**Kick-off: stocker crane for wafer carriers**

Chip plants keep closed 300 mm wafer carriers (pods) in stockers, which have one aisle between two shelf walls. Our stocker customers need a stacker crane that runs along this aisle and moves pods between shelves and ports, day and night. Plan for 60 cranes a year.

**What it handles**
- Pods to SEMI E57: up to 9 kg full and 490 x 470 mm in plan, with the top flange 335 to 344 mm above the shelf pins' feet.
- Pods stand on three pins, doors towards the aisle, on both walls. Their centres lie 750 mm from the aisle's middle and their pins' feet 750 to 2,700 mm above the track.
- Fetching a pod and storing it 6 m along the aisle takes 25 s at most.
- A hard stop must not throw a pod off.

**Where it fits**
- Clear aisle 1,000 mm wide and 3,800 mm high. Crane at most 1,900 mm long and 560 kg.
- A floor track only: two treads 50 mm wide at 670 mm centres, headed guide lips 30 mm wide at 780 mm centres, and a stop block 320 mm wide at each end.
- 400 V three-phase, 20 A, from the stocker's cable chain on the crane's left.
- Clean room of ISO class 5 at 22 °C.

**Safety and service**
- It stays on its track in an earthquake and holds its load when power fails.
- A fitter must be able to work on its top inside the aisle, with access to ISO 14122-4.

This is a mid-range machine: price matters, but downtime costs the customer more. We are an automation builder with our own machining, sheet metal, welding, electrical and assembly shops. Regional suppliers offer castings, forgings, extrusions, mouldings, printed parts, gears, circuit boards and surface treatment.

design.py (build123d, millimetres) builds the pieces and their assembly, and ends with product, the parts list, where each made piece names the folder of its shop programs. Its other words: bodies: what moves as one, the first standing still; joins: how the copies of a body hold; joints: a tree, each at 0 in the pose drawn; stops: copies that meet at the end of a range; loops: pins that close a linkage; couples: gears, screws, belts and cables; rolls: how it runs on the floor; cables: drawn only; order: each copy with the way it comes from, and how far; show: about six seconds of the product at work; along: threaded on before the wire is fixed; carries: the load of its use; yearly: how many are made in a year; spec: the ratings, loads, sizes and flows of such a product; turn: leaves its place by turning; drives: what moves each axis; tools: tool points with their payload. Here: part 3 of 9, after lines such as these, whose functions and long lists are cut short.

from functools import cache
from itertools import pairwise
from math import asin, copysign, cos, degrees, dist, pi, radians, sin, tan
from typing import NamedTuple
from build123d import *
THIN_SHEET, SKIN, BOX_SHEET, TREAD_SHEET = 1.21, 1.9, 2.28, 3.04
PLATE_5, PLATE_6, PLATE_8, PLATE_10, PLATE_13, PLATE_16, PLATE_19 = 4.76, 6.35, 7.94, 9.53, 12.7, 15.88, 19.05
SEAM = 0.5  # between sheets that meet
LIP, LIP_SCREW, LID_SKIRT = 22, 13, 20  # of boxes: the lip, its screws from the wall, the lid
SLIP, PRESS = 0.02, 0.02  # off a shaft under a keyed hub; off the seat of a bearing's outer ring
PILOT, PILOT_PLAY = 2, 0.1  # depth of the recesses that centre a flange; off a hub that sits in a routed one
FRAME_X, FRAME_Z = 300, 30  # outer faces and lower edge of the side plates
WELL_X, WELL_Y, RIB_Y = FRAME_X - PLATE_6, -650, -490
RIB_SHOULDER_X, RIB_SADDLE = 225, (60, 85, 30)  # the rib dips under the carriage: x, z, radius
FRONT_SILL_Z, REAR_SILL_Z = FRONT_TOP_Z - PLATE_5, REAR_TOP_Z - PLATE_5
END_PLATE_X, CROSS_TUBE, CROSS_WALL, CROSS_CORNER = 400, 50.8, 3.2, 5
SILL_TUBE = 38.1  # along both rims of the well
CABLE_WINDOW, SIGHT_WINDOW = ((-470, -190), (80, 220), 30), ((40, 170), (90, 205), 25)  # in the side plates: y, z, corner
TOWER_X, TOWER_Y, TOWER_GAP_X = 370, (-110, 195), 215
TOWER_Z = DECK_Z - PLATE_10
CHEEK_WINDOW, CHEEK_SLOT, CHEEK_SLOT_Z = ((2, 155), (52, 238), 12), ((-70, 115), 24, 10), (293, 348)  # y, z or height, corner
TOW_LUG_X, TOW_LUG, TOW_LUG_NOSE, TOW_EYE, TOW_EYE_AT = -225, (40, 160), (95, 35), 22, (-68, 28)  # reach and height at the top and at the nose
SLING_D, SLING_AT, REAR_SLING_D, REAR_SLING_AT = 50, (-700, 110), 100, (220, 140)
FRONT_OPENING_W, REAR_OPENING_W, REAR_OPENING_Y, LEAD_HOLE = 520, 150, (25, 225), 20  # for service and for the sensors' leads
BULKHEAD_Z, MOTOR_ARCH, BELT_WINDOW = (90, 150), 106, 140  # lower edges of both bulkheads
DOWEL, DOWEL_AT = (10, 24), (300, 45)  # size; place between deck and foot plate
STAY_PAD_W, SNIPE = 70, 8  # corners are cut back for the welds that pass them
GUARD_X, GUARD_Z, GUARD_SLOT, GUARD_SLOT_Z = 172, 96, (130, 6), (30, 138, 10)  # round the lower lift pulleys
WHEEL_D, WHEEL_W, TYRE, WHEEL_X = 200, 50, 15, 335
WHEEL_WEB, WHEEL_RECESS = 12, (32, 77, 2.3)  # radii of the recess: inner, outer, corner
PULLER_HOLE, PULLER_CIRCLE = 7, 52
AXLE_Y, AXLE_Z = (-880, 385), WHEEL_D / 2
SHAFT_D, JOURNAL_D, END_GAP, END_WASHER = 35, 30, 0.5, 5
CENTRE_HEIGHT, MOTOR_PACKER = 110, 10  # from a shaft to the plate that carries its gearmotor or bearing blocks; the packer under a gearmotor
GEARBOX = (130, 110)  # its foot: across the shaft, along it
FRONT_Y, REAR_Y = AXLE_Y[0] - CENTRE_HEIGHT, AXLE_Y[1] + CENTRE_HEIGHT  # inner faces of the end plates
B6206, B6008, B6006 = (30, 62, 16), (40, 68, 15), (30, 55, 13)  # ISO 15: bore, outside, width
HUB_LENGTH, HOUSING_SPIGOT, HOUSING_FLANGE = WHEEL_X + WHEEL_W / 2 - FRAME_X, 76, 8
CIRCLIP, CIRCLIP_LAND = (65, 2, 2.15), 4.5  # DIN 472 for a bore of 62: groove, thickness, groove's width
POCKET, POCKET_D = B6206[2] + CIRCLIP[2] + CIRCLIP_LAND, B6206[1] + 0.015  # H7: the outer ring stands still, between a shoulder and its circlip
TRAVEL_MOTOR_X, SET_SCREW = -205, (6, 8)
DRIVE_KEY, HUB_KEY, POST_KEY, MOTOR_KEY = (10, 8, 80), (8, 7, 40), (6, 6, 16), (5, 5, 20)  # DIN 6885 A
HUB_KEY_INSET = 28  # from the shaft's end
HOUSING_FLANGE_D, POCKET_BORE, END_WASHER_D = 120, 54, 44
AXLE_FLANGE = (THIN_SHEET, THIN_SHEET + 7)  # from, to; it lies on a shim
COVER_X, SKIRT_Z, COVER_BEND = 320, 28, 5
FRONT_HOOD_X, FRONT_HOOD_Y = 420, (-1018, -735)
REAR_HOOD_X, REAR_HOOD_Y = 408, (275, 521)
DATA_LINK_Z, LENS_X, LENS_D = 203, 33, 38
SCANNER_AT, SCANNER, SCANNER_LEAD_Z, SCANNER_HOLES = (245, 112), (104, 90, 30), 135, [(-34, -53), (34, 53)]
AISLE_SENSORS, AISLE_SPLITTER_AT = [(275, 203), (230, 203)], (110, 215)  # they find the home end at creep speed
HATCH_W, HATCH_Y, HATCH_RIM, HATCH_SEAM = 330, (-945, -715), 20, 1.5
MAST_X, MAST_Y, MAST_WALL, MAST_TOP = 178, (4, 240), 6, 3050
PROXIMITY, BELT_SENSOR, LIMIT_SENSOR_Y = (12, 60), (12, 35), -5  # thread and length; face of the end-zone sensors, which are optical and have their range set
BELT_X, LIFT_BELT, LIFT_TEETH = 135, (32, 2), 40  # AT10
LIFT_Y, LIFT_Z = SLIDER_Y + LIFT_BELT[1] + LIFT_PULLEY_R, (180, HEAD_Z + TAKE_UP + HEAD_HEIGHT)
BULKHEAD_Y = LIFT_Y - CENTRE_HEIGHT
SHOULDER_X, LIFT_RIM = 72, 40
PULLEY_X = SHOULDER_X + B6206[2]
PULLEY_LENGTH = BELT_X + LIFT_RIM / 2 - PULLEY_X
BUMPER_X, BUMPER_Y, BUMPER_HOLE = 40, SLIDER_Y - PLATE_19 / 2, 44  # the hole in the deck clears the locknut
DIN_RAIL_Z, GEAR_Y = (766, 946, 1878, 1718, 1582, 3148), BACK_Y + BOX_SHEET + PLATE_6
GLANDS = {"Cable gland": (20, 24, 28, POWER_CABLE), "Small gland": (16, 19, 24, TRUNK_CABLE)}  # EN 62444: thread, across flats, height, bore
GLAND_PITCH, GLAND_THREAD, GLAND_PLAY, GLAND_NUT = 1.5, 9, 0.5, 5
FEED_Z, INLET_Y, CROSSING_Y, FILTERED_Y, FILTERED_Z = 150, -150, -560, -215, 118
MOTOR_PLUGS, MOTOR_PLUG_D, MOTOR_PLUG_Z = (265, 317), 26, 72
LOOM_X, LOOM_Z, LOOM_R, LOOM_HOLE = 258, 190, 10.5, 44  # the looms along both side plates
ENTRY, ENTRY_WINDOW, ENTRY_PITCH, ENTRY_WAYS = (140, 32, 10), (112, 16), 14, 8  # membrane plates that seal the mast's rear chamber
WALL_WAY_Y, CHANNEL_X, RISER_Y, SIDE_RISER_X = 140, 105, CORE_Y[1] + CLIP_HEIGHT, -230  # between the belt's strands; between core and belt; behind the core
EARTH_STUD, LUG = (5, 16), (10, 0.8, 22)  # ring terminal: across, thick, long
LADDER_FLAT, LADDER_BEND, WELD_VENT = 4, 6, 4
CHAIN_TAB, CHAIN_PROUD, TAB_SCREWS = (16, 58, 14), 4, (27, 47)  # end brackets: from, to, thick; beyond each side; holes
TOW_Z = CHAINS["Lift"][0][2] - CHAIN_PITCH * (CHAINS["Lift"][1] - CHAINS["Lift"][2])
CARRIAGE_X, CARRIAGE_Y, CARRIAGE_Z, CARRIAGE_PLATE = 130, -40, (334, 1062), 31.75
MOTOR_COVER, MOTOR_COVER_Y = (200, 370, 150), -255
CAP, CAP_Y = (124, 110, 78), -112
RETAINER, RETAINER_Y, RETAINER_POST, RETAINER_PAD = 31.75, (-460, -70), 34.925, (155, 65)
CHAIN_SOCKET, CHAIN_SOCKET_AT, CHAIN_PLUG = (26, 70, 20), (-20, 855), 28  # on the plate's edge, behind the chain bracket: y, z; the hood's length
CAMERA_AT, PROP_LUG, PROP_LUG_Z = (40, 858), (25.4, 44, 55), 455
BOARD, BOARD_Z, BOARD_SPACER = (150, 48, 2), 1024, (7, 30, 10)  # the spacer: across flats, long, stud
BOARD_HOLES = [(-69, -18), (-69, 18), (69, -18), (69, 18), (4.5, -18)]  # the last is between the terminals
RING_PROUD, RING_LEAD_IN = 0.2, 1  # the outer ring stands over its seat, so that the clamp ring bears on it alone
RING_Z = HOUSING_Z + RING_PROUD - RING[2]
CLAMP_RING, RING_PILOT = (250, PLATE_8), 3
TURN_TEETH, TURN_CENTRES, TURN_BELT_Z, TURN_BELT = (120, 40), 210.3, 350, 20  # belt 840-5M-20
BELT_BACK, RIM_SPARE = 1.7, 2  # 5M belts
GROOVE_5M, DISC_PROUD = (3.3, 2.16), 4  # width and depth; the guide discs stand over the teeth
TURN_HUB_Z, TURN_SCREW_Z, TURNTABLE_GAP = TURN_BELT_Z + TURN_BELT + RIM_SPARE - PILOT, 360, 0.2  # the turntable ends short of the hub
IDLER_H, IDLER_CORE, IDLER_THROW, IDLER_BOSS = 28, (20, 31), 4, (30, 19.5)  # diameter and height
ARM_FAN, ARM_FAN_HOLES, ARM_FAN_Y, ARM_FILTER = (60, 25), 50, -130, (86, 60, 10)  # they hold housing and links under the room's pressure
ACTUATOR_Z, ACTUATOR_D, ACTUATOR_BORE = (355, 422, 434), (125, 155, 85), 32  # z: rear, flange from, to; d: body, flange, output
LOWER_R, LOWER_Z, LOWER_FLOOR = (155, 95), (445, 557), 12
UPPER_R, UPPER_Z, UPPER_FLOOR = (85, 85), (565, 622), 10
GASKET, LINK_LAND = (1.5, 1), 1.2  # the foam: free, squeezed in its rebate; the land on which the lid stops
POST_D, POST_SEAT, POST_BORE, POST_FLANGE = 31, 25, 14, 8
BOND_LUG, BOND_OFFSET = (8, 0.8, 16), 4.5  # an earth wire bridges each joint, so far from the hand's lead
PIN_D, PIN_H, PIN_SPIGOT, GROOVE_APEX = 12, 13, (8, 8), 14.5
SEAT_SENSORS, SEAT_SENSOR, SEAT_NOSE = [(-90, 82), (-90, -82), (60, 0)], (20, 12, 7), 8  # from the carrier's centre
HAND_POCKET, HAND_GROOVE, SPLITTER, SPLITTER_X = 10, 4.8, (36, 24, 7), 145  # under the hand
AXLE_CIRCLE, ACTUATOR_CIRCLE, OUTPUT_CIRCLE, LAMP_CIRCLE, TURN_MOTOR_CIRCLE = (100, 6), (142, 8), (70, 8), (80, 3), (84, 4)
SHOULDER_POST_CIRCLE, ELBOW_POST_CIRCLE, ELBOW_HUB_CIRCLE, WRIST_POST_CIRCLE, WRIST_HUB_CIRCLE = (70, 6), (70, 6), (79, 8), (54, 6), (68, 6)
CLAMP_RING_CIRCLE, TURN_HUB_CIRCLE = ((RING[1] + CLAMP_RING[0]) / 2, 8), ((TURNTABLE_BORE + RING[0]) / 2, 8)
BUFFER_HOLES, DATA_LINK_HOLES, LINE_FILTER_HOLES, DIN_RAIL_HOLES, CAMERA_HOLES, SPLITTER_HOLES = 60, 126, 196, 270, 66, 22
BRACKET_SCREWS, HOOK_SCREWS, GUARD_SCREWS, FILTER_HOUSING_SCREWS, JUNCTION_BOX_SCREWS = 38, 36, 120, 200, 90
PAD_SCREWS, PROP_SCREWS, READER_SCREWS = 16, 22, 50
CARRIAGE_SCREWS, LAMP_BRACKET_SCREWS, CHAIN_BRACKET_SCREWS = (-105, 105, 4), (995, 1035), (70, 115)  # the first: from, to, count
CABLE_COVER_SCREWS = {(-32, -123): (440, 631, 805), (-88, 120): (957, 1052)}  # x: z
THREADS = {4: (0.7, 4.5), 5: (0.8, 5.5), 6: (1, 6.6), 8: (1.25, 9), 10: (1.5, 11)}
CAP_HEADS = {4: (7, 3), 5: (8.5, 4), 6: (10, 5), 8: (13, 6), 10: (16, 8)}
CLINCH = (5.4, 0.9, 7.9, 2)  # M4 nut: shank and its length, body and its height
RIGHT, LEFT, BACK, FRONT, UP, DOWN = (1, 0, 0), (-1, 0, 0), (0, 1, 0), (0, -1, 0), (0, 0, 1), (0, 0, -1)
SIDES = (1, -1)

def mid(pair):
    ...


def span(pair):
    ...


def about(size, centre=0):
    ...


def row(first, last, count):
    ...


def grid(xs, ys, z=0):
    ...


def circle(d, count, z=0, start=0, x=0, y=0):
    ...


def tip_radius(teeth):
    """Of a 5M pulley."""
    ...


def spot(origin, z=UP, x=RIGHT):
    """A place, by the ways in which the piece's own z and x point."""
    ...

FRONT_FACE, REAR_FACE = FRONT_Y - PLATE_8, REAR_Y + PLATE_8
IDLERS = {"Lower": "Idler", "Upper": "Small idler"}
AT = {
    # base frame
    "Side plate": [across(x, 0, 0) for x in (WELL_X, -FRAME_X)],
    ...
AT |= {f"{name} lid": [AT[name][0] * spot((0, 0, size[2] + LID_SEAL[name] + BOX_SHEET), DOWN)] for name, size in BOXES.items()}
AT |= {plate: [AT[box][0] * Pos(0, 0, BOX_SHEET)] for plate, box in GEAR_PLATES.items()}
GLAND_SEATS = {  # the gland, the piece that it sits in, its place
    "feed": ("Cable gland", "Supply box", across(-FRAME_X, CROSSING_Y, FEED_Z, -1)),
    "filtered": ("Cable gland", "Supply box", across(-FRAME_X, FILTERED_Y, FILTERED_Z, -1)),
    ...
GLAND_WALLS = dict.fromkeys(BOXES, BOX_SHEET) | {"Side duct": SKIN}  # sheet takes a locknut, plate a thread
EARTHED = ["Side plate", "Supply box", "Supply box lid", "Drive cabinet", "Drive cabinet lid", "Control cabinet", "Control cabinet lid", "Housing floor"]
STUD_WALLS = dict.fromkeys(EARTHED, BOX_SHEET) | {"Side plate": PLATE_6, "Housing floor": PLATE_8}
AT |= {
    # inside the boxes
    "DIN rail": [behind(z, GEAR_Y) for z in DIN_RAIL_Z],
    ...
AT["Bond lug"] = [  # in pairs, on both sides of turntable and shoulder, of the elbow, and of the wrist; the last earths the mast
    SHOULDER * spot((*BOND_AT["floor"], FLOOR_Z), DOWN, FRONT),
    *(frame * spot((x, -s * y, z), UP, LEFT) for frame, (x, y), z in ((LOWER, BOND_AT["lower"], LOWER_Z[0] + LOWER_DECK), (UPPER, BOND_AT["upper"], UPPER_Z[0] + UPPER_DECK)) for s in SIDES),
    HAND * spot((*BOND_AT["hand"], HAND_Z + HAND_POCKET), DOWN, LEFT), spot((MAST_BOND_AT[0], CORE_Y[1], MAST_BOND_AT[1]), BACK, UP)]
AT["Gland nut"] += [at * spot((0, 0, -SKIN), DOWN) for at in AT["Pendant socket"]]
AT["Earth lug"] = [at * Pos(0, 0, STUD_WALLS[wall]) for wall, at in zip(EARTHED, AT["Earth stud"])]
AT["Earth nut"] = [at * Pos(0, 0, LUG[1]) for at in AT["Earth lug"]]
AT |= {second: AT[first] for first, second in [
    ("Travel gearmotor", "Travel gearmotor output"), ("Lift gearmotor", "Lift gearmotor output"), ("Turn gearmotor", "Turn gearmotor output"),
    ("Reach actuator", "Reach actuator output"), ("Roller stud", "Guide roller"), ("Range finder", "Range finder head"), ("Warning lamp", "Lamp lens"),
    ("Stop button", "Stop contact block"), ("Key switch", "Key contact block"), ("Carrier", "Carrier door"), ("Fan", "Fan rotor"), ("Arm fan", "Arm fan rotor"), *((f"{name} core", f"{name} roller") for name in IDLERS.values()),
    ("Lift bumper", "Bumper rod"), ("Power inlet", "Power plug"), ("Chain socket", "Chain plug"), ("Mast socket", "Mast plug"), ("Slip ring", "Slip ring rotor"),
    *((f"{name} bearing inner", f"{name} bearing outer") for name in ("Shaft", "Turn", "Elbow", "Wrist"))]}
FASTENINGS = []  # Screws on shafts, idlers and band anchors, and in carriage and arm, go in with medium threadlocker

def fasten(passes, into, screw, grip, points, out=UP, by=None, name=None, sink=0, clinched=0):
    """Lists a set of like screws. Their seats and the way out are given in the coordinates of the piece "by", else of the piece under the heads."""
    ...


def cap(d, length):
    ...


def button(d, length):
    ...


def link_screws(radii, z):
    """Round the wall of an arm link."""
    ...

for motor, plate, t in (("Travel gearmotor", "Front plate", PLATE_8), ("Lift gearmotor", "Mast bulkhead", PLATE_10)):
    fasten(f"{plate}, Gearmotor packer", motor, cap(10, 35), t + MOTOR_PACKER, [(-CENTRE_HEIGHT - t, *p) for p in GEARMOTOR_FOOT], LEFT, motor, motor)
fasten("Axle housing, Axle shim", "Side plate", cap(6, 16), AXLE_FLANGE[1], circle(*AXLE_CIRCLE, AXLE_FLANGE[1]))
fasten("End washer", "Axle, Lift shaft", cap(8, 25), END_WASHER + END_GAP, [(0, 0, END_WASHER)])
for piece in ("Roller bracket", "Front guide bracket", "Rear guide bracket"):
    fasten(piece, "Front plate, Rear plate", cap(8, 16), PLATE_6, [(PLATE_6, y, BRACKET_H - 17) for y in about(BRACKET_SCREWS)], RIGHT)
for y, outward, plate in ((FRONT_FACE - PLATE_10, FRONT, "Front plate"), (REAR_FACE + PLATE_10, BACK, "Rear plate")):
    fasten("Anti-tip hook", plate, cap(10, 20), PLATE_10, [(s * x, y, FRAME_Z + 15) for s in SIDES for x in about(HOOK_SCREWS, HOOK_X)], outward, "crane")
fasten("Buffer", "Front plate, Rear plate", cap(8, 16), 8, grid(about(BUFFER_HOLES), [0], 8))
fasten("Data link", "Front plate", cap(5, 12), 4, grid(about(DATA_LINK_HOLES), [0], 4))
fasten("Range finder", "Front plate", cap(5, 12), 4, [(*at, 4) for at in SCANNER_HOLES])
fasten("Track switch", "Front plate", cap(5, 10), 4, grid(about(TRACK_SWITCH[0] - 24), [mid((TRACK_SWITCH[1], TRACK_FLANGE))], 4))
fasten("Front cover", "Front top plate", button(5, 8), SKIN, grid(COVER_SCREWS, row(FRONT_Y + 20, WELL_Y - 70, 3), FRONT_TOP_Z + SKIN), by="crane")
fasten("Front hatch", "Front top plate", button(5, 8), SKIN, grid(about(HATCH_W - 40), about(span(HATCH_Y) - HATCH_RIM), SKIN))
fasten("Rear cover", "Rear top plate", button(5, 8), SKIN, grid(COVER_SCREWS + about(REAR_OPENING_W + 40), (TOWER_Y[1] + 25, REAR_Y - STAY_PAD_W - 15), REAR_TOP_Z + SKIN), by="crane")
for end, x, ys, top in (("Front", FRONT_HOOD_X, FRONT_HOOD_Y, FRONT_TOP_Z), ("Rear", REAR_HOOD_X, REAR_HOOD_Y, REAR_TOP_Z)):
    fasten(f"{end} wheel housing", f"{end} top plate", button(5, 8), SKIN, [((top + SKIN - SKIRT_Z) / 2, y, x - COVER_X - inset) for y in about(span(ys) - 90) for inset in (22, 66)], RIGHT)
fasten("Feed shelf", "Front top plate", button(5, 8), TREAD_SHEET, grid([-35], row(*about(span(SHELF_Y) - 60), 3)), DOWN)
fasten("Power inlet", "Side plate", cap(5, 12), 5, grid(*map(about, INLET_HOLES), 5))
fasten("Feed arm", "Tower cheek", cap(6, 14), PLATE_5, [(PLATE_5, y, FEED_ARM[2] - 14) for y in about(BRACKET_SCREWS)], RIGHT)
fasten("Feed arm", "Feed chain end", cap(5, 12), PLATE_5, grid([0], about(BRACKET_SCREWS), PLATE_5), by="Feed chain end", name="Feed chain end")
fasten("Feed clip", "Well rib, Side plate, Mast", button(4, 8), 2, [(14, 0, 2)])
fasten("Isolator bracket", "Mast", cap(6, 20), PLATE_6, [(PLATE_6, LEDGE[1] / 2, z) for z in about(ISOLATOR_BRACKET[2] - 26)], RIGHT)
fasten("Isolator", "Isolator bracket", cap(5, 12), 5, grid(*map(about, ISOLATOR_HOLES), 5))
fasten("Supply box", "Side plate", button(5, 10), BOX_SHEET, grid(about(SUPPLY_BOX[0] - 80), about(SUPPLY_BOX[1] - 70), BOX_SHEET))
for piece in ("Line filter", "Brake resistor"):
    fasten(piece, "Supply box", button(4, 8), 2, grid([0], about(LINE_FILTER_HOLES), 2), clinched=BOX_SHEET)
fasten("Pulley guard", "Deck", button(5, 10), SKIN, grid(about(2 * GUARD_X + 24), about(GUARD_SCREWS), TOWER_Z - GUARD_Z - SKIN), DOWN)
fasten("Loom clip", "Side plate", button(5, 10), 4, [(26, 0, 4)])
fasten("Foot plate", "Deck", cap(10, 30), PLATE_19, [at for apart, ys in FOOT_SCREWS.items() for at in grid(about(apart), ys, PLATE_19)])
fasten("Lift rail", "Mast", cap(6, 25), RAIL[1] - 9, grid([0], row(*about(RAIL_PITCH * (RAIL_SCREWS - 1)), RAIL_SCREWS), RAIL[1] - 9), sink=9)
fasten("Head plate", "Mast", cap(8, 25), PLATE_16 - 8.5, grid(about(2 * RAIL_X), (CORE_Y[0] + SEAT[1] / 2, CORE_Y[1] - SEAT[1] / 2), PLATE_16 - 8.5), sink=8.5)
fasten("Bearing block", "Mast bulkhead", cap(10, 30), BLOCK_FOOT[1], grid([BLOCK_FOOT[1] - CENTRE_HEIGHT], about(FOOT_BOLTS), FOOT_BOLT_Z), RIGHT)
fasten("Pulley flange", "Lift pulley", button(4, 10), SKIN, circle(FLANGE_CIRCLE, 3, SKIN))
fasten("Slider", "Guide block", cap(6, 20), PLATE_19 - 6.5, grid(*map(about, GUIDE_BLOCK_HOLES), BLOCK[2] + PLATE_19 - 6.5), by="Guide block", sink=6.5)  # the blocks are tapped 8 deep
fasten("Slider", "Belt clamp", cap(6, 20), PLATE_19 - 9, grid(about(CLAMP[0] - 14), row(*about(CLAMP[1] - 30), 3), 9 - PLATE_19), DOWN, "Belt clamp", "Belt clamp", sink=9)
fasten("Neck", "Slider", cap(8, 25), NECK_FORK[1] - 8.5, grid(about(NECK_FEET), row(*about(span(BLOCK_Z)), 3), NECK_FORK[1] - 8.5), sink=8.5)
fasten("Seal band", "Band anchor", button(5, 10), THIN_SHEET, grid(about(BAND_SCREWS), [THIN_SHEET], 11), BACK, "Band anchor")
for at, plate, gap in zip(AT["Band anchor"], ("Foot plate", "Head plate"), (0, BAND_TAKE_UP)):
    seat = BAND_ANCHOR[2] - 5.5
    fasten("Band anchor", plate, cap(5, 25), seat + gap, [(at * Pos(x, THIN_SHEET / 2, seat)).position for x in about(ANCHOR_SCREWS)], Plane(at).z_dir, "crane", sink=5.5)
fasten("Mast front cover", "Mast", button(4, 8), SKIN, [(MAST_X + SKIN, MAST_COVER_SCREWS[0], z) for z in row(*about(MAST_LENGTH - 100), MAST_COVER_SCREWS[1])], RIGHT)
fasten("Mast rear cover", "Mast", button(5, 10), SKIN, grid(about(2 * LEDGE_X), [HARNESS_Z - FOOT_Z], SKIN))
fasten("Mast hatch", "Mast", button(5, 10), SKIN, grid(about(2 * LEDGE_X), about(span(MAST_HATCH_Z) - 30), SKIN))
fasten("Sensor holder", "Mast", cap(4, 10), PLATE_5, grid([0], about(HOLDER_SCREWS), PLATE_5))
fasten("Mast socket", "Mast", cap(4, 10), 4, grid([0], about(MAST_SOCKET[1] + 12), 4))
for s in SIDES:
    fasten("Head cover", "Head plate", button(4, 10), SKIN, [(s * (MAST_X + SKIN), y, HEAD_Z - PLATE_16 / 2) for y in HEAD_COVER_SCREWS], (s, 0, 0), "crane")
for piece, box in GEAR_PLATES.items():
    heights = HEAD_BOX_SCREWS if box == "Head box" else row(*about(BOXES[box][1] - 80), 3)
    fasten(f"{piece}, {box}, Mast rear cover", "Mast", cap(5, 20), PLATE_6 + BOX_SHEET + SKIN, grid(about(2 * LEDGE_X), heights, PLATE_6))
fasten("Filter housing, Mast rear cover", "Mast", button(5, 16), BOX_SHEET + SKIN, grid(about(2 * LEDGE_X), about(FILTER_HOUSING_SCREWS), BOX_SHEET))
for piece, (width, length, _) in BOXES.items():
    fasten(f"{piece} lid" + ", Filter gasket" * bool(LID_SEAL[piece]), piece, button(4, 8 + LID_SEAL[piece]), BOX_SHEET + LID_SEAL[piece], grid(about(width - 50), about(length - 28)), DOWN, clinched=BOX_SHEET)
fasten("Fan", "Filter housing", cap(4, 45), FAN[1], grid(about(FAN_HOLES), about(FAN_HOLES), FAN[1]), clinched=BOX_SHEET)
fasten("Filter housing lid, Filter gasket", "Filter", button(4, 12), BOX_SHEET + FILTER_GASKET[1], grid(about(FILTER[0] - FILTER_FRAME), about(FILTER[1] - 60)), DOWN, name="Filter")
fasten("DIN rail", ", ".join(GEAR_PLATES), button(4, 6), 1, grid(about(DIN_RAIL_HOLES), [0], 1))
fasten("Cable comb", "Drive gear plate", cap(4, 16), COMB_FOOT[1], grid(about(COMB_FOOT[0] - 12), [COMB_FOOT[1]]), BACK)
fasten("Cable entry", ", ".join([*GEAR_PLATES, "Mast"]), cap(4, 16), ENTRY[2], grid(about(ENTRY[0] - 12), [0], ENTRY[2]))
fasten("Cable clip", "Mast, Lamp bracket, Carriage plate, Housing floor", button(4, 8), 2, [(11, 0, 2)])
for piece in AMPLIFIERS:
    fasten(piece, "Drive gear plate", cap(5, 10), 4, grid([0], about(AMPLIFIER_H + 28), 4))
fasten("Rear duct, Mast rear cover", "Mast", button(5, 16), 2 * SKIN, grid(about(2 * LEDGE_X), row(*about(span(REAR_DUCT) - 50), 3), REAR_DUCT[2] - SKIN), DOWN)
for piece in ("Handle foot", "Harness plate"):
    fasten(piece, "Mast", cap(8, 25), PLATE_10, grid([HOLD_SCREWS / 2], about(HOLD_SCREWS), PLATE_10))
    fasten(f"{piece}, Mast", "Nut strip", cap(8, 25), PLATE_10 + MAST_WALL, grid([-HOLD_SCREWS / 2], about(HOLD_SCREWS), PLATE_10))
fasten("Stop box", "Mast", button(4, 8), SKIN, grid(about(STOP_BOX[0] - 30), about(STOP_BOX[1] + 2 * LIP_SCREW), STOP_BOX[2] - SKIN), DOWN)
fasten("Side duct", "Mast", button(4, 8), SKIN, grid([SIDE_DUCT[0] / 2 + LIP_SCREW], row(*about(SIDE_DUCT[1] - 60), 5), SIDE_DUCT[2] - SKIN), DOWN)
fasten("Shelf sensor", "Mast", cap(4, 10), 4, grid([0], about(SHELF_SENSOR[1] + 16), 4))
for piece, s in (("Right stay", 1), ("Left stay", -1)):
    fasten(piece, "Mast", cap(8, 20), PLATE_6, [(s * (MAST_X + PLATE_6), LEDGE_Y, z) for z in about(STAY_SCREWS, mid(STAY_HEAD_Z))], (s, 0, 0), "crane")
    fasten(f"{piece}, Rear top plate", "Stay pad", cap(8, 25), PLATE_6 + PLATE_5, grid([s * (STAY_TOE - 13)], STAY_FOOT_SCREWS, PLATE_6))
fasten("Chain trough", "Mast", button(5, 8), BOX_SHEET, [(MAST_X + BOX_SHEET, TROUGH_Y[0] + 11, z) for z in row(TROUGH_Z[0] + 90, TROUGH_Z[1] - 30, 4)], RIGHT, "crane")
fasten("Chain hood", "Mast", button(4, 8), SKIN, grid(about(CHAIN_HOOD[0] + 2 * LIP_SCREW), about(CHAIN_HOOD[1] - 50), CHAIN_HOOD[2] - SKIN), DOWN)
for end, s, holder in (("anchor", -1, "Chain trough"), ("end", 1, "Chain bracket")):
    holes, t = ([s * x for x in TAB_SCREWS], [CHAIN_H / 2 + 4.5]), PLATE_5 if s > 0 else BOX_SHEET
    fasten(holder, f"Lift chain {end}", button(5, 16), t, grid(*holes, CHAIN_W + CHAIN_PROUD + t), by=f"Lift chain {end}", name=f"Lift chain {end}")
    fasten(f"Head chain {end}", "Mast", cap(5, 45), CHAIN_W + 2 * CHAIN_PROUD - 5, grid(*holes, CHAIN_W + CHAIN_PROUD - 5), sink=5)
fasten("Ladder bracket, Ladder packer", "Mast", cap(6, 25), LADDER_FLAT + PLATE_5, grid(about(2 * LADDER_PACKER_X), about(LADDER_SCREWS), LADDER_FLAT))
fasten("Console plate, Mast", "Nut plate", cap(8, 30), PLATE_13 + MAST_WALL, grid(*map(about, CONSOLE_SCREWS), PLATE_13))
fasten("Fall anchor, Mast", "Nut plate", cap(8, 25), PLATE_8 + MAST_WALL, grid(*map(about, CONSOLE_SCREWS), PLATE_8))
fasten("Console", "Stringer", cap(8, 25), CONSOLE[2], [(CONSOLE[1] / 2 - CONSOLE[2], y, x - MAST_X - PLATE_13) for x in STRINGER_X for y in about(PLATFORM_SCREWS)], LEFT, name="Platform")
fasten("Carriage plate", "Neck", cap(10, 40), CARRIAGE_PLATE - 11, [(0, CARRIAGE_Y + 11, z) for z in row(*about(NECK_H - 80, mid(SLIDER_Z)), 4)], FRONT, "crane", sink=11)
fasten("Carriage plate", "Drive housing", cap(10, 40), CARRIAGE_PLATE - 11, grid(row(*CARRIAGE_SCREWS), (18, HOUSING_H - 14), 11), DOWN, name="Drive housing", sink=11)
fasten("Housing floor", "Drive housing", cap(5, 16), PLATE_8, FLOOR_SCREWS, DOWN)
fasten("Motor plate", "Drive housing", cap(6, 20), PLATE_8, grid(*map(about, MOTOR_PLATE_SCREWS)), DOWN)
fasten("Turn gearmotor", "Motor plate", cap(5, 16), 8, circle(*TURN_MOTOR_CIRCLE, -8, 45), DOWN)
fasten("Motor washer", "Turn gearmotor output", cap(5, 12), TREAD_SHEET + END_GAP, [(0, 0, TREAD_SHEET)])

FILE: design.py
fasten("Motor cover", "Housing floor", button(4, 8), SKIN, grid(about(MOTOR_COVER[0] + 2 * LIP_SCREW), row(*about(MOTOR_COVER[1] - 50), 3), MOTOR_COVER[2] - SKIN), DOWN)
fasten("Junction box", "Carriage plate", button(5, 10), BOX_SHEET, grid([20], about(JUNCTION_BOX_SCREWS), BOX_SHEET))
fasten("Box entry, Junction box", "Carriage plate", cap(4, 20), ENTRY[2] + BOX_SHEET, grid(about(ENTRY[0] - 12), [0], ENTRY[2]))
fasten("Carriage board", "Board spacer", button(4, 8), BOARD[2], [(*at, BOARD[2]) for at in BOARD_HOLES])
fasten("Cable cover", "Carriage plate", button(4, 8), THIN_SHEET, [at for xs, zs in CABLE_COVER_SCREWS.items() for at in grid(xs, zs, THIN_SHEET)])
fasten("Crossbar", "Carriage plate", cap(6, 25), PLATE_13, grid(row(*CARRIAGE_SCREWS), [CARRIAGE_Y + CARRIAGE_PLATE / 2], PLATE_13))
fasten("Crossbar cap", "Crossbar", button(4, 10), SKIN, grid(about(CAP[0] + 2 * LIP_SCREW), about(CAP[1] - 40), CAP[2] - SKIN), DOWN)
fasten("Retainer arm", "Crossbar", cap(6, 35), RETAINER - 7, grid([0], (span(RETAINER_Y) - 80, span(RETAINER_Y) - 15), RETAINER - 7), sink=7)
fasten("Retainer arm, Retainer post", "Retainer pad", cap(5, 50), RETAINER_POST + 7, grid([0], about(PAD_SCREWS), 7), name="Retainer pad", sink=RETAINER - 7)
fasten("Lamp bracket", "Carriage plate", cap(6, 20), PLATE_8, [(s * (CARRIAGE_X - 13), CARRIAGE_Y - PLATE_8, z) for s in SIDES for z in LAMP_BRACKET_SCREWS], FRONT, "crane")
fasten("Lamp bracket", "Warning lamp", cap(5, 16), PLATE_8, circle(*LAMP_CIRCLE, -PLATE_8, 90), DOWN, "Warning lamp", "Warning lamp")
fasten("Chain bracket", "Carriage plate", cap(6, 16), PLATE_5, [(CARRIAGE_X - 20, CARRIAGE_Y - PLATE_5, TOW_Z + CHAIN_TAB[0] + z) for z in CHAIN_BRACKET_SCREWS], FRONT, "crane")
fasten("Camera", "Carriage plate", cap(4, 10), 4, grid(about(CAMERA_HOLES), [0], 4))
fasten("Chain socket", "Carriage plate", cap(4, 10), 4, grid([0], about(CHAIN_SOCKET[1] + 12), 4))
fasten("Prop lug", "Carriage plate", cap(6, 25), 13, grid([0], about(PROP_SCREWS), 13), sink=PROP_LUG[2] - 13)
fasten("Clamp ring", "Drive housing", cap(5, 20), CLAMP_RING[1] + RING_PROUD, circle(*CLAMP_RING_CIRCLE, CLAMP_RING[1]))
TURN_SINK = TURN_SCREW_Z - TURN_BELT_Z + RIM_SPARE
fasten("Turn pulley, Turn hub", "Turntable", cap(5, 40), RING_Z + RING_PILOT + TURNTABLE_GAP - TURN_SCREW_Z, circle(*TURN_HUB_CIRCLE, TURN_SINK, 22.5), DOWN, sink=TURN_SINK)
for link, name in IDLERS.items():
    fasten(f"{name} core", f"{link} link", cap(6, 40), IDLER_CORE[1], [(IDLER_THROW, 0, IDLER_CORE[1])])
fasten("Turn sensor", "Drive housing", cap(4, 30), 22, grid((30, 58), [0], 22))
fasten("Arm fan", "Housing floor", cap(4, 12), 5, grid(about(ARM_FAN_HOLES), about(ARM_FAN_HOLES), 5), sink=ARM_FAN[1] - 5)
fasten("Arm filter", "Housing floor", button(4, 12), 5, grid(about(ARM_FILTER[0] - 12), [0], 5), sink=ARM_FILTER[2] - 5)

# arm
fasten("Reach actuator", "Turntable", cap(6, 25), span(ACTUATOR_Z[1:]), circle(*ACTUATOR_CIRCLE, ACTUATOR_Z[2] - ACTUATOR_Z[0]))
fasten("Shoulder post", "Reach actuator", cap(6, 20), POST_FLANGE, circle(*SHOULDER_POST_CIRCLE, 0, 30), DOWN)
fasten("Lower link", "Reach actuator output", cap(6, 20), LOWER_FLOOR - PILOT, circle(*OUTPUT_CIRCLE, LOWER_FLOOR))
fasten("Elbow post", "Lower link", cap(6, 20), POST_FLANGE + PILOT, circle(*ELBOW_POST_CIRCLE, POST_FLANGE, 30))
fasten("Upper link", "Elbow hub", cap(5, 20), UPPER_FLOOR - PILOT, circle(*ELBOW_HUB_CIRCLE, UPPER_FLOOR, 22.5))
fasten("Wrist post", "Upper link", cap(5, 12), POST_FLANGE + PILOT - 5.2, circle(*WRIST_POST_CIRCLE, POST_FLANGE - 5.2, 30), sink=5.2)
fasten("Lower lid, Lower gasket", "Lower link", button(4, 12), TREAD_SHEET + GASKET[1], link_screws(LOWER_R, TREAD_SHEET))
fasten("Upper lid, Upper gasket", "Upper link", button(4, 12), TREAD_SHEET + GASKET[1], link_screws(UPPER_R, TREAD_SHEET))
fasten("Hand", "Wrist hub", cap(6, 20), PLATE_19 - PILOT - 6.5, circle(*WRIST_HUB_CIRCLE, PLATE_19 - 6.5, 30), sink=6.5)
for piece in ("Seating sensor", "Slot sensor", "Fold sensor"):
    fasten(piece, "Hand", button(4, 12), SEAT_SENSOR[2], [(12, 0, HAND_POCKET - PLATE_19 - SEAT_SENSOR[2])], DOWN)
fasten("Sensor splitter", "Hand, Front plate, Housing floor, Mast", button(4, 12), SPLITTER[2], grid(about(SPLITTER_HOLES), [0], SPLITTER[2]))
fasten("Bond lug", "Housing floor, Lower link, Upper link, Hand, Mast", button(4, 6), BOND_LUG[1], [(0, 0, BOND_LUG[1])])
fasten("Hand", "Coupling pin", cap(4, 12), PLATE_19 - PIN_SPIGOT[1] - 6, [(0, 0, 6 - PLATE_19)], DOWN, "Coupling pin", "Coupling pin", sink=6)
fasten("Hand", "Reader hood", cap(5, 20), PLATE_19 - 8, grid([0], about(READER_SCREWS), 8 - PLATE_19), DOWN, "Reader hood", "Reader hood", sink=8)

AT["Clinch nut"] = [at * spot((0, 0, -f.grip - f.clinched), DOWN) for f in FASTENINGS if f.clinched for seats in f.seats for at in seats]


def screw_name(screw):
    return "{} screw M{}x{}".format(*screw)


SCREWS = {screw_name(f.screw): f.screw for f in FASTENINGS}
AT |= {name: [at for f in FASTENINGS if f.screw == screw for seats in f.seats for at in seats] for name, screw in SCREWS.items()}

# ======================================================================== shared features

CUT = Mode.SUBTRACT


def outline(*corners):
    """A face through corners (u, v); a third number rounds that corner."""
    with BuildSketch() as sketch:
        Polygon(*(corner[:2] for corner in corners), align=None)
        for radius in sorted({corner[2] for corner in corners if len(corner) > 2}):
            fillet([v for v in sketch.vertices() if any(c[2:] == (radius,) and dist(c[:2], (v.X, v.Y)) < 1e-4 for c in corners)], radius)
    return sketch.sketch


def symmetric(*corners):
    """The outline of a right half and its mirror image."""
    return outline(*corners, *((-c[0], *c[1:]) for c in reversed(corners)))


def window(us, vs, radius):
    return outline((us[0], vs[0], radius), (us[1], vs[0], radius), (us[1], vs[1], radius), (us[0], vs[1], radius))


def stadium(first, second, length):
    """Two circles on the x axis and their tangents."""
    lean = asin((first - second) / length)
    a, b = ((x + r * sin(lean), r * cos(lean)) for x, r in ((0, first), (length, second)))
    with BuildSketch() as sketch:
        with BuildLine():
            Line(a, b)
            ThreePointArc(b, (length + second, 0), (b[0], -b[1]))
            Line((b[0], -b[1]), (a[0], -a[1]))
            ThreePointArc((a[0], -a[1]), (-first, 0), a)
        make_face()
    return sketch.sketch


def strip(line, t, radius=None):
    """The section of sheet that is folded square along a middle line."""
    points, radius = [Vector(*p) for p in line], radius or t
    normals = [Vector(0, 0, 1).cross((b - a).normalized()) for a, b in zip(points, points[1:])]
    faces = []
    for side in SIDES:
        ends = [tuple(p + n * side * t / 2)[:2] for p, n in ((points[0], normals[0]), (points[-1], normals[-1]))]
        bends = [(*tuple(p + (m + n) * side * t / 2)[:2], radius if m.cross(n).Z * side > 0 else radius + t) for p, m, n in zip(points[1:], normals, normals[1:])]
        faces += [ends[0], *bends, ends[1]][::side]
    return outline(*faces)


def slab(face, heights, mode=Mode.ADD, plane=Plane.XY):
    extrude(plane.offset(heights[0]) * face, heights[1] - heights[0], plane.z_dir, mode=mode)


def block(xs, ys, zs, mode=Mode.ADD):
    with Locations((mid(xs), mid(ys), mid(zs))):
        Box(span(xs), span(ys), span(zs), mode=mode)


def rod(d, heights, at=((0, 0),), mode=Mode.ADD, plane=Plane.XY):
    with Locations(*(plane.location * Pos(p[0], p[1], mid(heights)) for p in at)):
        Cylinder(d / 2, span(heights), mode=mode)


def bore(d, heights, at=((0, 0),), plane=Plane.XY):
    rod(d, heights, at, CUT, plane)


def turned(*profile, mode=Mode.ADD):
    """Revolves corners (r, z) about z."""
    revolve(Plane.XZ * outline(*profile), Axis.Z, mode=mode)


def places_in(piece, other):
    """Of the other piece's copies, in this piece's coordinates."""
    return [AT[piece][0].inverse() * at for at in AT[other]]


def seats_for(piece, other):
    return Locations(*places_in(piece, other))


def glands_in(piece):
    """Thread and place of each gland that sits in this piece."""
    return [(GLANDS[gland][0], AT[piece][0].inverse() * at) for gland, wall, at in GLAND_SEATS.values() if wall == piece]


def studs_in(piece):
    return [AT[piece][-1].inverse() * at for wall, at in zip(EARTHED, AT["Earth stud"]) if wall == piece]


def wiring_holes(piece, *entries):
    """For the piece's glands and earth stud, and the windows under the cable entries of these numbers."""
    for d, at in glands_in(piece):
        bore(d + GLAND_PLAY * (piece in GLAND_WALLS), (-GLAND_THREAD, 0), plane=Plane(at))
    for at in studs_in(piece):
        bore(EARTH_STUD[0], (0, STUD_WALLS[piece]), plane=Plane(at))
    for number in entries:
        slab(window(*map(about, ENTRY_WINDOW), 6), (MAST_Y[1] - GEAR_Y, 0), CUT, Plane(places_in(piece, "Cable entry")[number - 1]))


def hexagon(across_flats, heights, mode=Mode.ADD):
    with BuildSketch() as section:
        RegularPolygon(across_flats / 2, 6, major_radius=False)
    slab(section.sketch, heights, mode)


def screw_seats(piece, box):
    """The fastenings that pass or enter a piece of these bounds, each with its screws' seats in the piece's coordinates."""

    def reaches(seat, depth):
        ends = seat.position, (seat * Pos(0, 0, -depth)).position
        return all(min(a, b) < high and max(a, b) > low for a, b, low, high in zip(*ends, box.min, box.max))

    for f in FASTENINGS:
        if piece in f.passes + f.into:
            seats = [at.inverse() * seat for at in AT[piece] for group in f.seats for seat in group]
            yield f, list({tuple(round(v, 2) for v in seat.position): seat for seat in seats if reaches(seat, f.screw[2])}.values())


def thread_depth(f):
    return f.screw[2] - f.grip + 2.5 * THREADS[f.screw[1]][0]


def screw_holes(part, piece, through=0):
    """Drills, counterbores and taps what the list of fastenings asks of this piece; "through" is the least depth of a hole."""
    for f, seats in screw_seats(piece, part.part.bounding_box(optimal=False)):
        d = f.screw[1]
        if piece in f.passes:
            cuts = [(THREADS[d][1], (-max(f.grip, through), 0))] + [(CAP_HEADS[d][0] + 1, (0, f.sink))] * bool(f.sink)
        elif f.clinched:
            cuts = [(CLINCH[0], (-f.grip - f.clinched, -f.grip))]
        else:
            cuts = [(d, (-f.grip - max(thread_depth(f), through), -f.grip))]
        for cut in cuts * bool(seats):
            with Locations(*seats):
                bore(*cut)


def pan(width, length, t, walls, lips=(0, 0, 0, 0), radius=None):
    """Folded sheet: a base on z = 0 and walls of these heights at -x, +x, -y, +y; a lip turns outward, or inward if negative."""
    bend = (radius or t) + t
    halves = (width / 2, width / 2, length / 2, length / 2)
    flats = [half - bend * bool(wall) for half, wall in zip(halves, walls)]
    block((-flats[0], flats[1]), (-flats[2], flats[3]), (0, t))
    for k, (way, low, high) in enumerate(((LEFT, 2, 3), (RIGHT, 3, 2), (FRONT, 1, 0), (BACK, 0, 1))):
        if walls[k]:
            plane, edge = Plane((0, 0, 0), way, Vector(way).cross(Vector(UP))), halves[k] - t / 2
            rim = [(edge, walls[k] - t / 2), (halves[k] + lips[k], walls[k] - t / 2)] if lips[k] else [(edge, walls[k])]
            slab(strip([(flats[k] - 1, t / 2), (edge, t / 2), *rim], t, radius), (-flats[low], flats[high]), plane=plane)
            # Past the bend reliefs the walls run on and close the corners.
            ends = [halves[n] - (t + SEAM) * bool(k > 1 and walls[n]) for n in (low, high)]
            top = walls[k] - (bend + 0.5) * bool(lips[k])
            slab(outline((edge - t / 2, bend + 0.5), (edge + t / 2, bend + 0.5), (edge + t / 2, top), (edge - t / 2, top)), (-ends[0], ends[1]), plane=plane)


def key_depth(key):
    """Of the seat in the shaft, to DIN 6885."""
    return {10: 5, 8: 4, 6: 3.5, 5: 3}[key[0]]


def key_shape(key, x=0, z=0, mode=Mode.ADD, angle=0):
    """A round-ended key on the +x side of a shaft whose skin is at x, or so many degrees round from there."""
    with BuildSketch() as slot:
        with Locations((0, z)):
            SlotOverall(key[2], key[0], rotation=90)
    slab(slot.sketch, (x - key_depth(key), x - key_depth(key) + key[1]), mode, Plane.YZ.rotated((0, 0, angle)))


def keyway_reach(d, key):
    """From the axis to the floor of the hub's keyway."""
    return d / 2 + key[1] - key_depth(key) + 0.3


def keyed_bore(d, key, heights, play=0, both_sides=False):
    reach = keyway_reach(d, key)
    bore(d, heights)
    block((-reach * both_sides, reach), about(key[0] + play), heights, CUT)


def cut_teeth(teeth, heights):
    """Grooves of a 5M pulley."""
    width, depth = GROOVE_5M
    with BuildSketch() as grooves:
        with PolarLocations(tip_radius(teeth), teeth):
            SlotOverall(2 * depth, width)
    slab(grooves.sketch, heights, CUT)


def dowel_holes(piece, fit, depth=DOWEL[1] / 2 + 1):
    for at in places_in(piece, "Carriage dowel"):
        bore(DOWEL[0] + fit, about(2 * depth, DOWEL[1] / 2), plane=Plane(at))


def unit_with_ears(size, ears, ear_height, radius=4):
    """The case of a bought device on its mounting flange."""
    slab(window(about(size[0]), about(size[1]), radius), (0, size[2]))
    slab(window(about(ears[0]), about(ears[1]), 3), (0, ear_height))


# ======================================================================== base frame


def make_side_plate():
    with BuildPart() as part:
        slab(outline((FRONT_Y, FRAME_Z), (REAR_Y, FRAME_Z), (REAR_Y, REAR_SILL_Z), (TOWER_Y[1], REAR_SILL_Z), (TOWER_Y[1], FRONT_SILL_Z), (FRONT_Y, FRONT_SILL_Z)), (0, PLATE_6))
        for opening in (CABLE_WINDOW, SIGHT_WINDOW):
            slab(window(*opening), (0, PLATE_6), CUT)
        bore(HOUSING_SPIGOT, (0, PLATE_6), [(y, AXLE_Z) for y in AXLE_Y])
        bore(LOOM_HOLE, (0, PLATE_6), [(CROSSING_Y, FEED_Z)])  # the feed crosses the well
        bore(SLING_D, (0, PLATE_6), [SLING_AT])
        wiring_holes("Side plate")
        screw_holes(part, "Side plate")
    return part.part

def make_front_plate():
    with BuildPart() as part:
        slab(window(about(2 * END_PLATE_X), (FRAME_Z, FRONT_SILL_Z), 3), (0, PLATE_8))
        bore(LEAD_HOLE, (0, PLATE_8), [(0, DATA_LINK_Z), (SCANNER_AT[0], SCANNER_LEAD_Z)])  # sensor leads
        bore(PROXIMITY[0], (0, PLATE_8), AISLE_SENSORS)
        screw_holes(part, "Front plate")
    return part.part


def make_rear_plate():
    with BuildPart() as part:
        slab(window(about(2 * END_PLATE_X), (FRAME_Z, REAR_SILL_Z), 3), (0, PLATE_8))
        bore(REAR_SLING_D, (0, PLATE_8), grid(about(2 * REAR_SLING_AT[0]), [REAR_SLING_AT[1]]))
        screw_holes(part, "Rear plate")
    return part.part


def loom_holes(t):
    bore(LOOM_HOLE, (0, t), grid(about(2 * LOOM_X), [LOOM_Z]))


def make_well_rib():
    notch_x, notch_z = WELL_X - SILL_TUBE, FRONT_SILL_Z - SILL_TUBE
    with BuildPart() as part:
        slab(symmetric((WELL_X, FRAME_Z), (WELL_X, notch_z), (notch_x, notch_z), (notch_x, FRONT_SILL_Z), (RIB_SHOULDER_X, FRONT_SILL_Z), RIB_SADDLE), (0, PLATE_6))
        loom_holes(PLATE_6)
        screw_holes(part, "Well rib")
    return part.part


def frame_tube(size, length):
    """Square tube with a vent underneath, since the welds close both ends."""
    inside = size - 2 * CROSS_WALL
    with BuildSketch() as section:
        RectangleRounded(size, size, CROSS_CORNER)
        RectangleRounded(inside, inside, CROSS_CORNER - CROSS_WALL, mode=CUT)
    slab(section.sketch, (0, length))
    bore(WELD_VENT, (0, size), [(0, length / 2)], Plane.XZ)


def make_cross_tube():
    with BuildPart() as part:
        frame_tube(CROSS_TUBE, 2 * WELL_X)
    return part.part


def make_sill_tube():
    """Takes the frame's twist past the open well and the side plate's window"""
    with BuildPart() as part:
        frame_tube(SILL_TUBE, BULKHEAD_Y - PLATE_10 - WELL_Y)
    return part.part


def bulkhead_outline(bottom):
    """Between the side plates, with wings that lie on them and reach the tower's cheeks."""
    return symmetric((WELL_X, bottom), (WELL_X, FRONT_SILL_Z), (TOWER_X - PLATE_6, FRONT_SILL_Z), (TOWER_X - PLATE_6, TOWER_Z))


def make_mast_bulkhead():
    with BuildPart() as part:
        slab(bulkhead_outline(BULKHEAD_Z[0]), (0, PLATE_10))
        loom_holes(PLATE_10)
        screw_holes(part, "Mast bulkhead")
    return part.part


def make_rear_bulkhead():
    with BuildPart() as part:
        slab(bulkhead_outline(BULKHEAD_Z[1]), (0, PLATE_6))
        slab(window(about(MOTOR_ARCH), (BULKHEAD_Z[1] - 50, LIFT_Z[0] + MOTOR_ARCH / 2), 50), (0, PLATE_6), CUT)  # the lift motor comes in from below
        loom_holes(PLATE_6)
    return part.part


def make_tower_front():
    with BuildPart() as part:
        block(about(TOWER_X - PLATE_6 - TOWER_GAP_X), (0, TOWER_Z - FRONT_SILL_Z), (0, PLATE_6))
    return part.part


def make_tower_cheek():
    with BuildPart() as part:
        slab(outline((TOWER_Y[0], SKIRT_Z, 5), (TOWER_Y[1], SKIRT_Z, 5), (TOWER_Y[1], TOWER_Z), (TOWER_Y[0], TOWER_Z)), (0, PLATE_6))
        slab(window(*CHEEK_WINDOW), (0, PLATE_6), CUT)
        for z in CHEEK_SLOT_Z:
            slab(window(CHEEK_SLOT[0], about(CHEEK_SLOT[1], z), CHEEK_SLOT[2]), (0, PLATE_6), CUT)
        screw_holes(part, "Tower cheek")
    return part.part


def deck_plate(t, dowel_hole):
    """Deck and foot plate: notched for the carriage, pierced for the belts and the cables."""
    front, rear = BULKHEAD_Y - PLATE_10, MAST_Y[1] + 10
    slab(symmetric((TOWER_GAP_X, front, 10), (TOWER_GAP_X, TOWER_Y[0]), (TOWER_X, TOWER_Y[0], 3), (TOWER_X, TOWER_Y[1], 3), (TOWER_GAP_X + 60, TOWER_Y[1]), (TOWER_GAP_X, rear, 10)), (0, t))
    for s in SIDES:
        slab(window(about(LIFT_RIM + 4, s * BELT_X), about(BELT_WINDOW, LIFT_Y), 10), (0, t), CUT)
    bore(LOOM_HOLE, (0, t), [(SIDE_RISER_X, WALL_WAY_Y)])
    bore(dowel_hole, (0, t), grid(about(2 * DOWEL_AT[0]), [DOWEL_AT[1]]))


def make_deck():
    with BuildPart() as part:
        deck_plate(PLATE_10, DOWEL[0] - PRESS)
        bore(BUMPER_HOLE, (0, PLATE_10), grid(about(2 * BUMPER_X), [BUMPER_Y]))
        screw_holes(part, "Deck")
    return part.part


def make_front_top_plate():
    """From the front edge of the well."""
    front, hood, rear = FRONT_FACE - WELL_Y, FRONT_HOOD_Y[1] - 10 - WELL_Y, TOWER_Y[0] - WELL_Y
    wide, waist = FRONT_HOOD_X - 10, COVER_X - 2
    with BuildPart() as part:
        slab(symmetric((wide, front, 5), (wide, hood, 5), (waist, hood, 5), (waist, hood + 16, 5), (TOWER_X, hood + 16, 5), (TOWER_X, rear), (WELL_X, rear), (WELL_X, 0, 10)), (0, PLATE_5))
        slab(window(about(FRONT_OPENING_W), about(span(HATCH_Y) - 2 * HATCH_RIM, mid(HATCH_Y) - WELL_Y), 30), (0, PLATE_5), CUT)  # service opening
        screw_holes(part, "Front top plate")
    return part.part


def make_rear_top_plate():
    hood, rear = REAR_HOOD_Y[0] + 10 - TOWER_Y[1], REAR_FACE - TOWER_Y[1]
    with BuildPart() as part:
        slab(symmetric((COVER_X - 2, 0), (COVER_X - 2, hood, 5), (END_PLATE_X, hood, 5), (END_PLATE_X, rear, 5)), (0, PLATE_5))
        slab(window(about(REAR_OPENING_W), REAR_OPENING_Y, 30), (0, PLATE_5), CUT)  # the lift's servo and brake, unbolted from the gearbox, come out here
        wiring_holes("Rear top plate")
        screw_holes(part, "Rear top plate")
    return part.part


def make_tow_lug():
    (shoulder, height), (reach, nose) = TOW_LUG, TOW_LUG_NOSE
    with BuildPart() as part:
        slab(outline((0, 0), (-reach, 0, 8), (-reach, nose, 8), (-shoulder, height), (0, height)), (0, PLATE_10))
        bore(TOW_EYE, (0, PLATE_10), [TOW_EYE_AT])
    return part.part


def make_stay_pad():
    """A bar across the frame's rear edge, which leads the pull of both stays into the side plates"""
    with BuildPart() as part:
        slab(symmetric((WELL_X, -STAY_PAD_W), (WELL_X, -SNIPE), (WELL_X - SNIPE, 0)), (0, PLATE_13))
        screw_holes(part, "Stay pad")
    return part.part


def make_dowel(size):
    with BuildPart() as part:
        rod(size[0], (0, size[1]))
        chamfer(part.edges().filter_by(GeomType.CIRCLE), size[0] / 10)
    return part.part


def make_pulley_guard():
    """Hangs under the deck between the bulkheads."""
    length, height = TOWER_Y[1] - PLATE_6 - BULKHEAD_Y - 12, TOWER_Z - GUARD_Z
    with BuildPart() as part:
        pan(2 * GUARD_X, length, SKIN, (height, height, 0, 56), (LIP, LIP, 0, 0))
        slab(window(about(120), (15, 70), 5), (-length / 2, SKIN - length / 2), CUT, Plane.XZ)
        with BuildSketch() as slots:
            with Locations(*grid([0], row(*GUARD_SLOT_Z))):
                SlotOverall(*GUARD_SLOT)
        slab(slots.sketch, about(2 * GUARD_X), CUT, Plane.YZ)
        screw_holes(part, "Pulley guard")
    return part.part


# ======================================================================== travel and lift drives


def gearmotor_case():
    """Bevel gearbox with a hollow shaft along z and its foot toward -x, planetary stage, braked servo, encoder."""
    slab(window((MOTOR_PACKER - CENTRE_HEIGHT, 65), about(GEARBOX[0]), 8), about(GEARBOX[1]))
    rod(96, (65, 125), plane=Plane.YZ)
    slab(window(about(100), about(100), 14), (125, 300), plane=Plane.YZ)
    rod(80, (300, 335), plane=Plane.YZ)
    rod(MOTOR_PLUG_D, (35, MOTOR_PLUG_Z), grid(MOTOR_PLUGS, [0]))  # power and encoder plugs
    bore(50.2, about(GEARBOX[1]))


def make_gearmotor_packer():
    """Faced to the gap that the welded frame leaves, so that the gearmotor doesn't strain its shaft."""
    with BuildPart() as part:
        slab(window(*map(about, GEARBOX), 8), (0, MOTOR_PACKER))
        screw_holes(part, "Gearmotor packer")
    return part.part


def make_travel_gearmotor():
    with BuildPart() as part:
        gearmotor_case()
        screw_holes(part, "Travel gearmotor")
    return part.part


def make_lift_gearmotor():
    with BuildPart() as part:
        gearmotor_case()
        screw_holes(part, "Lift gearmotor")
    return part.part


def make_gearmotor_output():
    with BuildPart() as part:
        rod(50, about(134))
        keyed_bore(SHAFT_D, DRIVE_KEY, about(134))
        with seats_for("Travel gearmotor", "Set screw"):
            bore(SET_SCREW[0], (-SET_SCREW[1] - 1, 0))
    return part.part


def shaft_profile(shoulder, hub_end):
    """Corners (r, z) of the body, the two bearing journals and the seats of the hubs."""
    end, body, journal, seat = hub_end - END_GAP, (SHAFT_D - SLIP) / 2, JOURNAL_D / 2, (JOURNAL_D - SLIP) / 2
    half = [(seat - 1, end), (seat, end - 1), (seat, shoulder + B6206[2]), (journal, shoulder + B6206[2]), (journal, shoulder), (body - 0.5, shoulder), (body, shoulder - 0.5)]
    return [*half, *((r, -z) for r, z in reversed(half))]


def keyed_shaft(shoulder, hub_end, drive_key):
    profile = shaft_profile(shoulder, hub_end)
    turned((0, profile[0][1]), *profile, (0, profile[-1][1]))
    key_shape(DRIVE_KEY, SHAFT_D / 2, drive_key, CUT)
    for s in SIDES:
        key_shape(HUB_KEY, JOURNAL_D / 2, s * (hub_end - HUB_KEY_INSET), CUT)


def make_axle():
    with BuildPart() as part:
        keyed_shaft(FRAME_X - B6206[2], FRAME_X + HUB_LENGTH, TRAVEL_MOTOR_X)
        screw_holes(part, "Axle")
    return part.part


def make_lift_shaft():
    with BuildPart() as part:
        keyed_shaft(SHOULDER_X, PULLEY_X + PULLEY_LENGTH, 0)
        screw_holes(part, "Lift shaft")
    return part.part


def bearing_pocket(top):
    """For a 6206 under z = 0: lead-in, groove to DIN 472, H7 seat, and a shoulder that clears the inner ring."""
    seat, groove, clip = POCKET_D / 2, CIRCLIP[0] / 2, -B6206[2] - CIRCLIP[2]
    turned((0, -POCKET), (seat + 0.8, -POCKET), (seat, 0.8 - POCKET), (seat, clip), (groove, clip), (groove, -B6206[2]), (seat, -B6206[2]), (seat, 0), (POCKET_BORE / 2, 0), (POCKET_BORE / 2, top), (0, top), mode=CUT)


def make_axle_housing():
    spigot, flange, (seat, top) = (HOUSING_SPIGOT - 0.04) / 2, HOUSING_FLANGE_D / 2, AXLE_FLANGE
    with BuildPart() as part:
        turned((0, top), (flange - 1, top), (flange, top - 1), (flange, seat + 0.5), (flange - 0.5, seat), (spigot, seat), (spigot, 1 - POCKET), (spigot - 1, -POCKET), (0, -POCKET))
        bearing_pocket(top)
        screw_holes(part, "Axle housing")
    return part.part


def make_axle_shim():
    """Its gauge is chosen to the welded frame's width, so that an axle's two bearings don't press against each other."""
    with BuildPart() as part:
        rod(HOUSING_FLANGE_D, (0, THIN_SHEET))
        bore(HOUSING_SPIGOT + 1, (0, THIN_SHEET))
        screw_holes(part, "Axle shim")
    return part.part


def make_circlip():
    groove, t, _ = CIRCLIP
    eyes = grid([26], about(18))
    with BuildPart() as part:
        rod(groove, (0, t))
        bore(groove - 9, (0, t), [(1, 0)])
        rod(7, (0, t), eyes)
        bore(2.5, (0, t), eyes)
        block((0, groove), about(11), (0, t), CUT)
    return part.part


def make_wheel_hub():
    rim, inner, web, seat = WHEEL_D / 2 - TYRE, HUB_LENGTH - WHEEL_W, about(WHEEL_WEB, HUB_LENGTH - WHEEL_W / 2), JOURNAL_D / 2
    boss, hollow, corner = WHEEL_RECESS
    with BuildPart() as part:
        turned((seat, 0.5), (seat + 0.5, 0), (19, 0), (19, inner), (boss, inner), (boss, web[0], corner), (hollow, web[0], corner), (hollow, inner), (rim, inner),
               (rim, HUB_LENGTH), (hollow, HUB_LENGTH), (hollow, web[1], corner), (boss, web[1], corner), (boss, HUB_LENGTH), (seat + 0.5, HUB_LENGTH), (seat, HUB_LENGTH - 0.5))
        keyed_bore(JOURNAL_D, HUB_KEY, (0, HUB_LENGTH))
        bore(PULLER_HOLE, (0, HUB_LENGTH), circle(PULLER_CIRCLE, 4, start=45))
    return part.part


def make_tyre():
    tread, inner = WHEEL_D / 2, HUB_LENGTH - WHEEL_W
    with BuildPart() as part:
        turned((tread - TYRE, inner), (tread, inner, 3), (tread, HUB_LENGTH, 3), (tread - TYRE, HUB_LENGTH))
    return part.part


def make_end_washer():
    r = END_WASHER_D / 2
    with BuildPart() as part:
        turned((0, 0), (r, 0), (r, END_WASHER - 1), (r - 1, END_WASHER), (0, END_WASHER))
        screw_holes(part, "End washer")
    return part.part


def make_key(key):
    with BuildPart() as part:
        key_shape(key)
    return part.part


def make_bearing_ring(size, outer=False):
    d, outside, width = size
    race = d + 0.32 * (outside - d)
    with BuildPart() as part:
        rod(outside if outer else race, (0, width))
        bore(race + 0.2 if outer else d, (0, width))
    return part.part
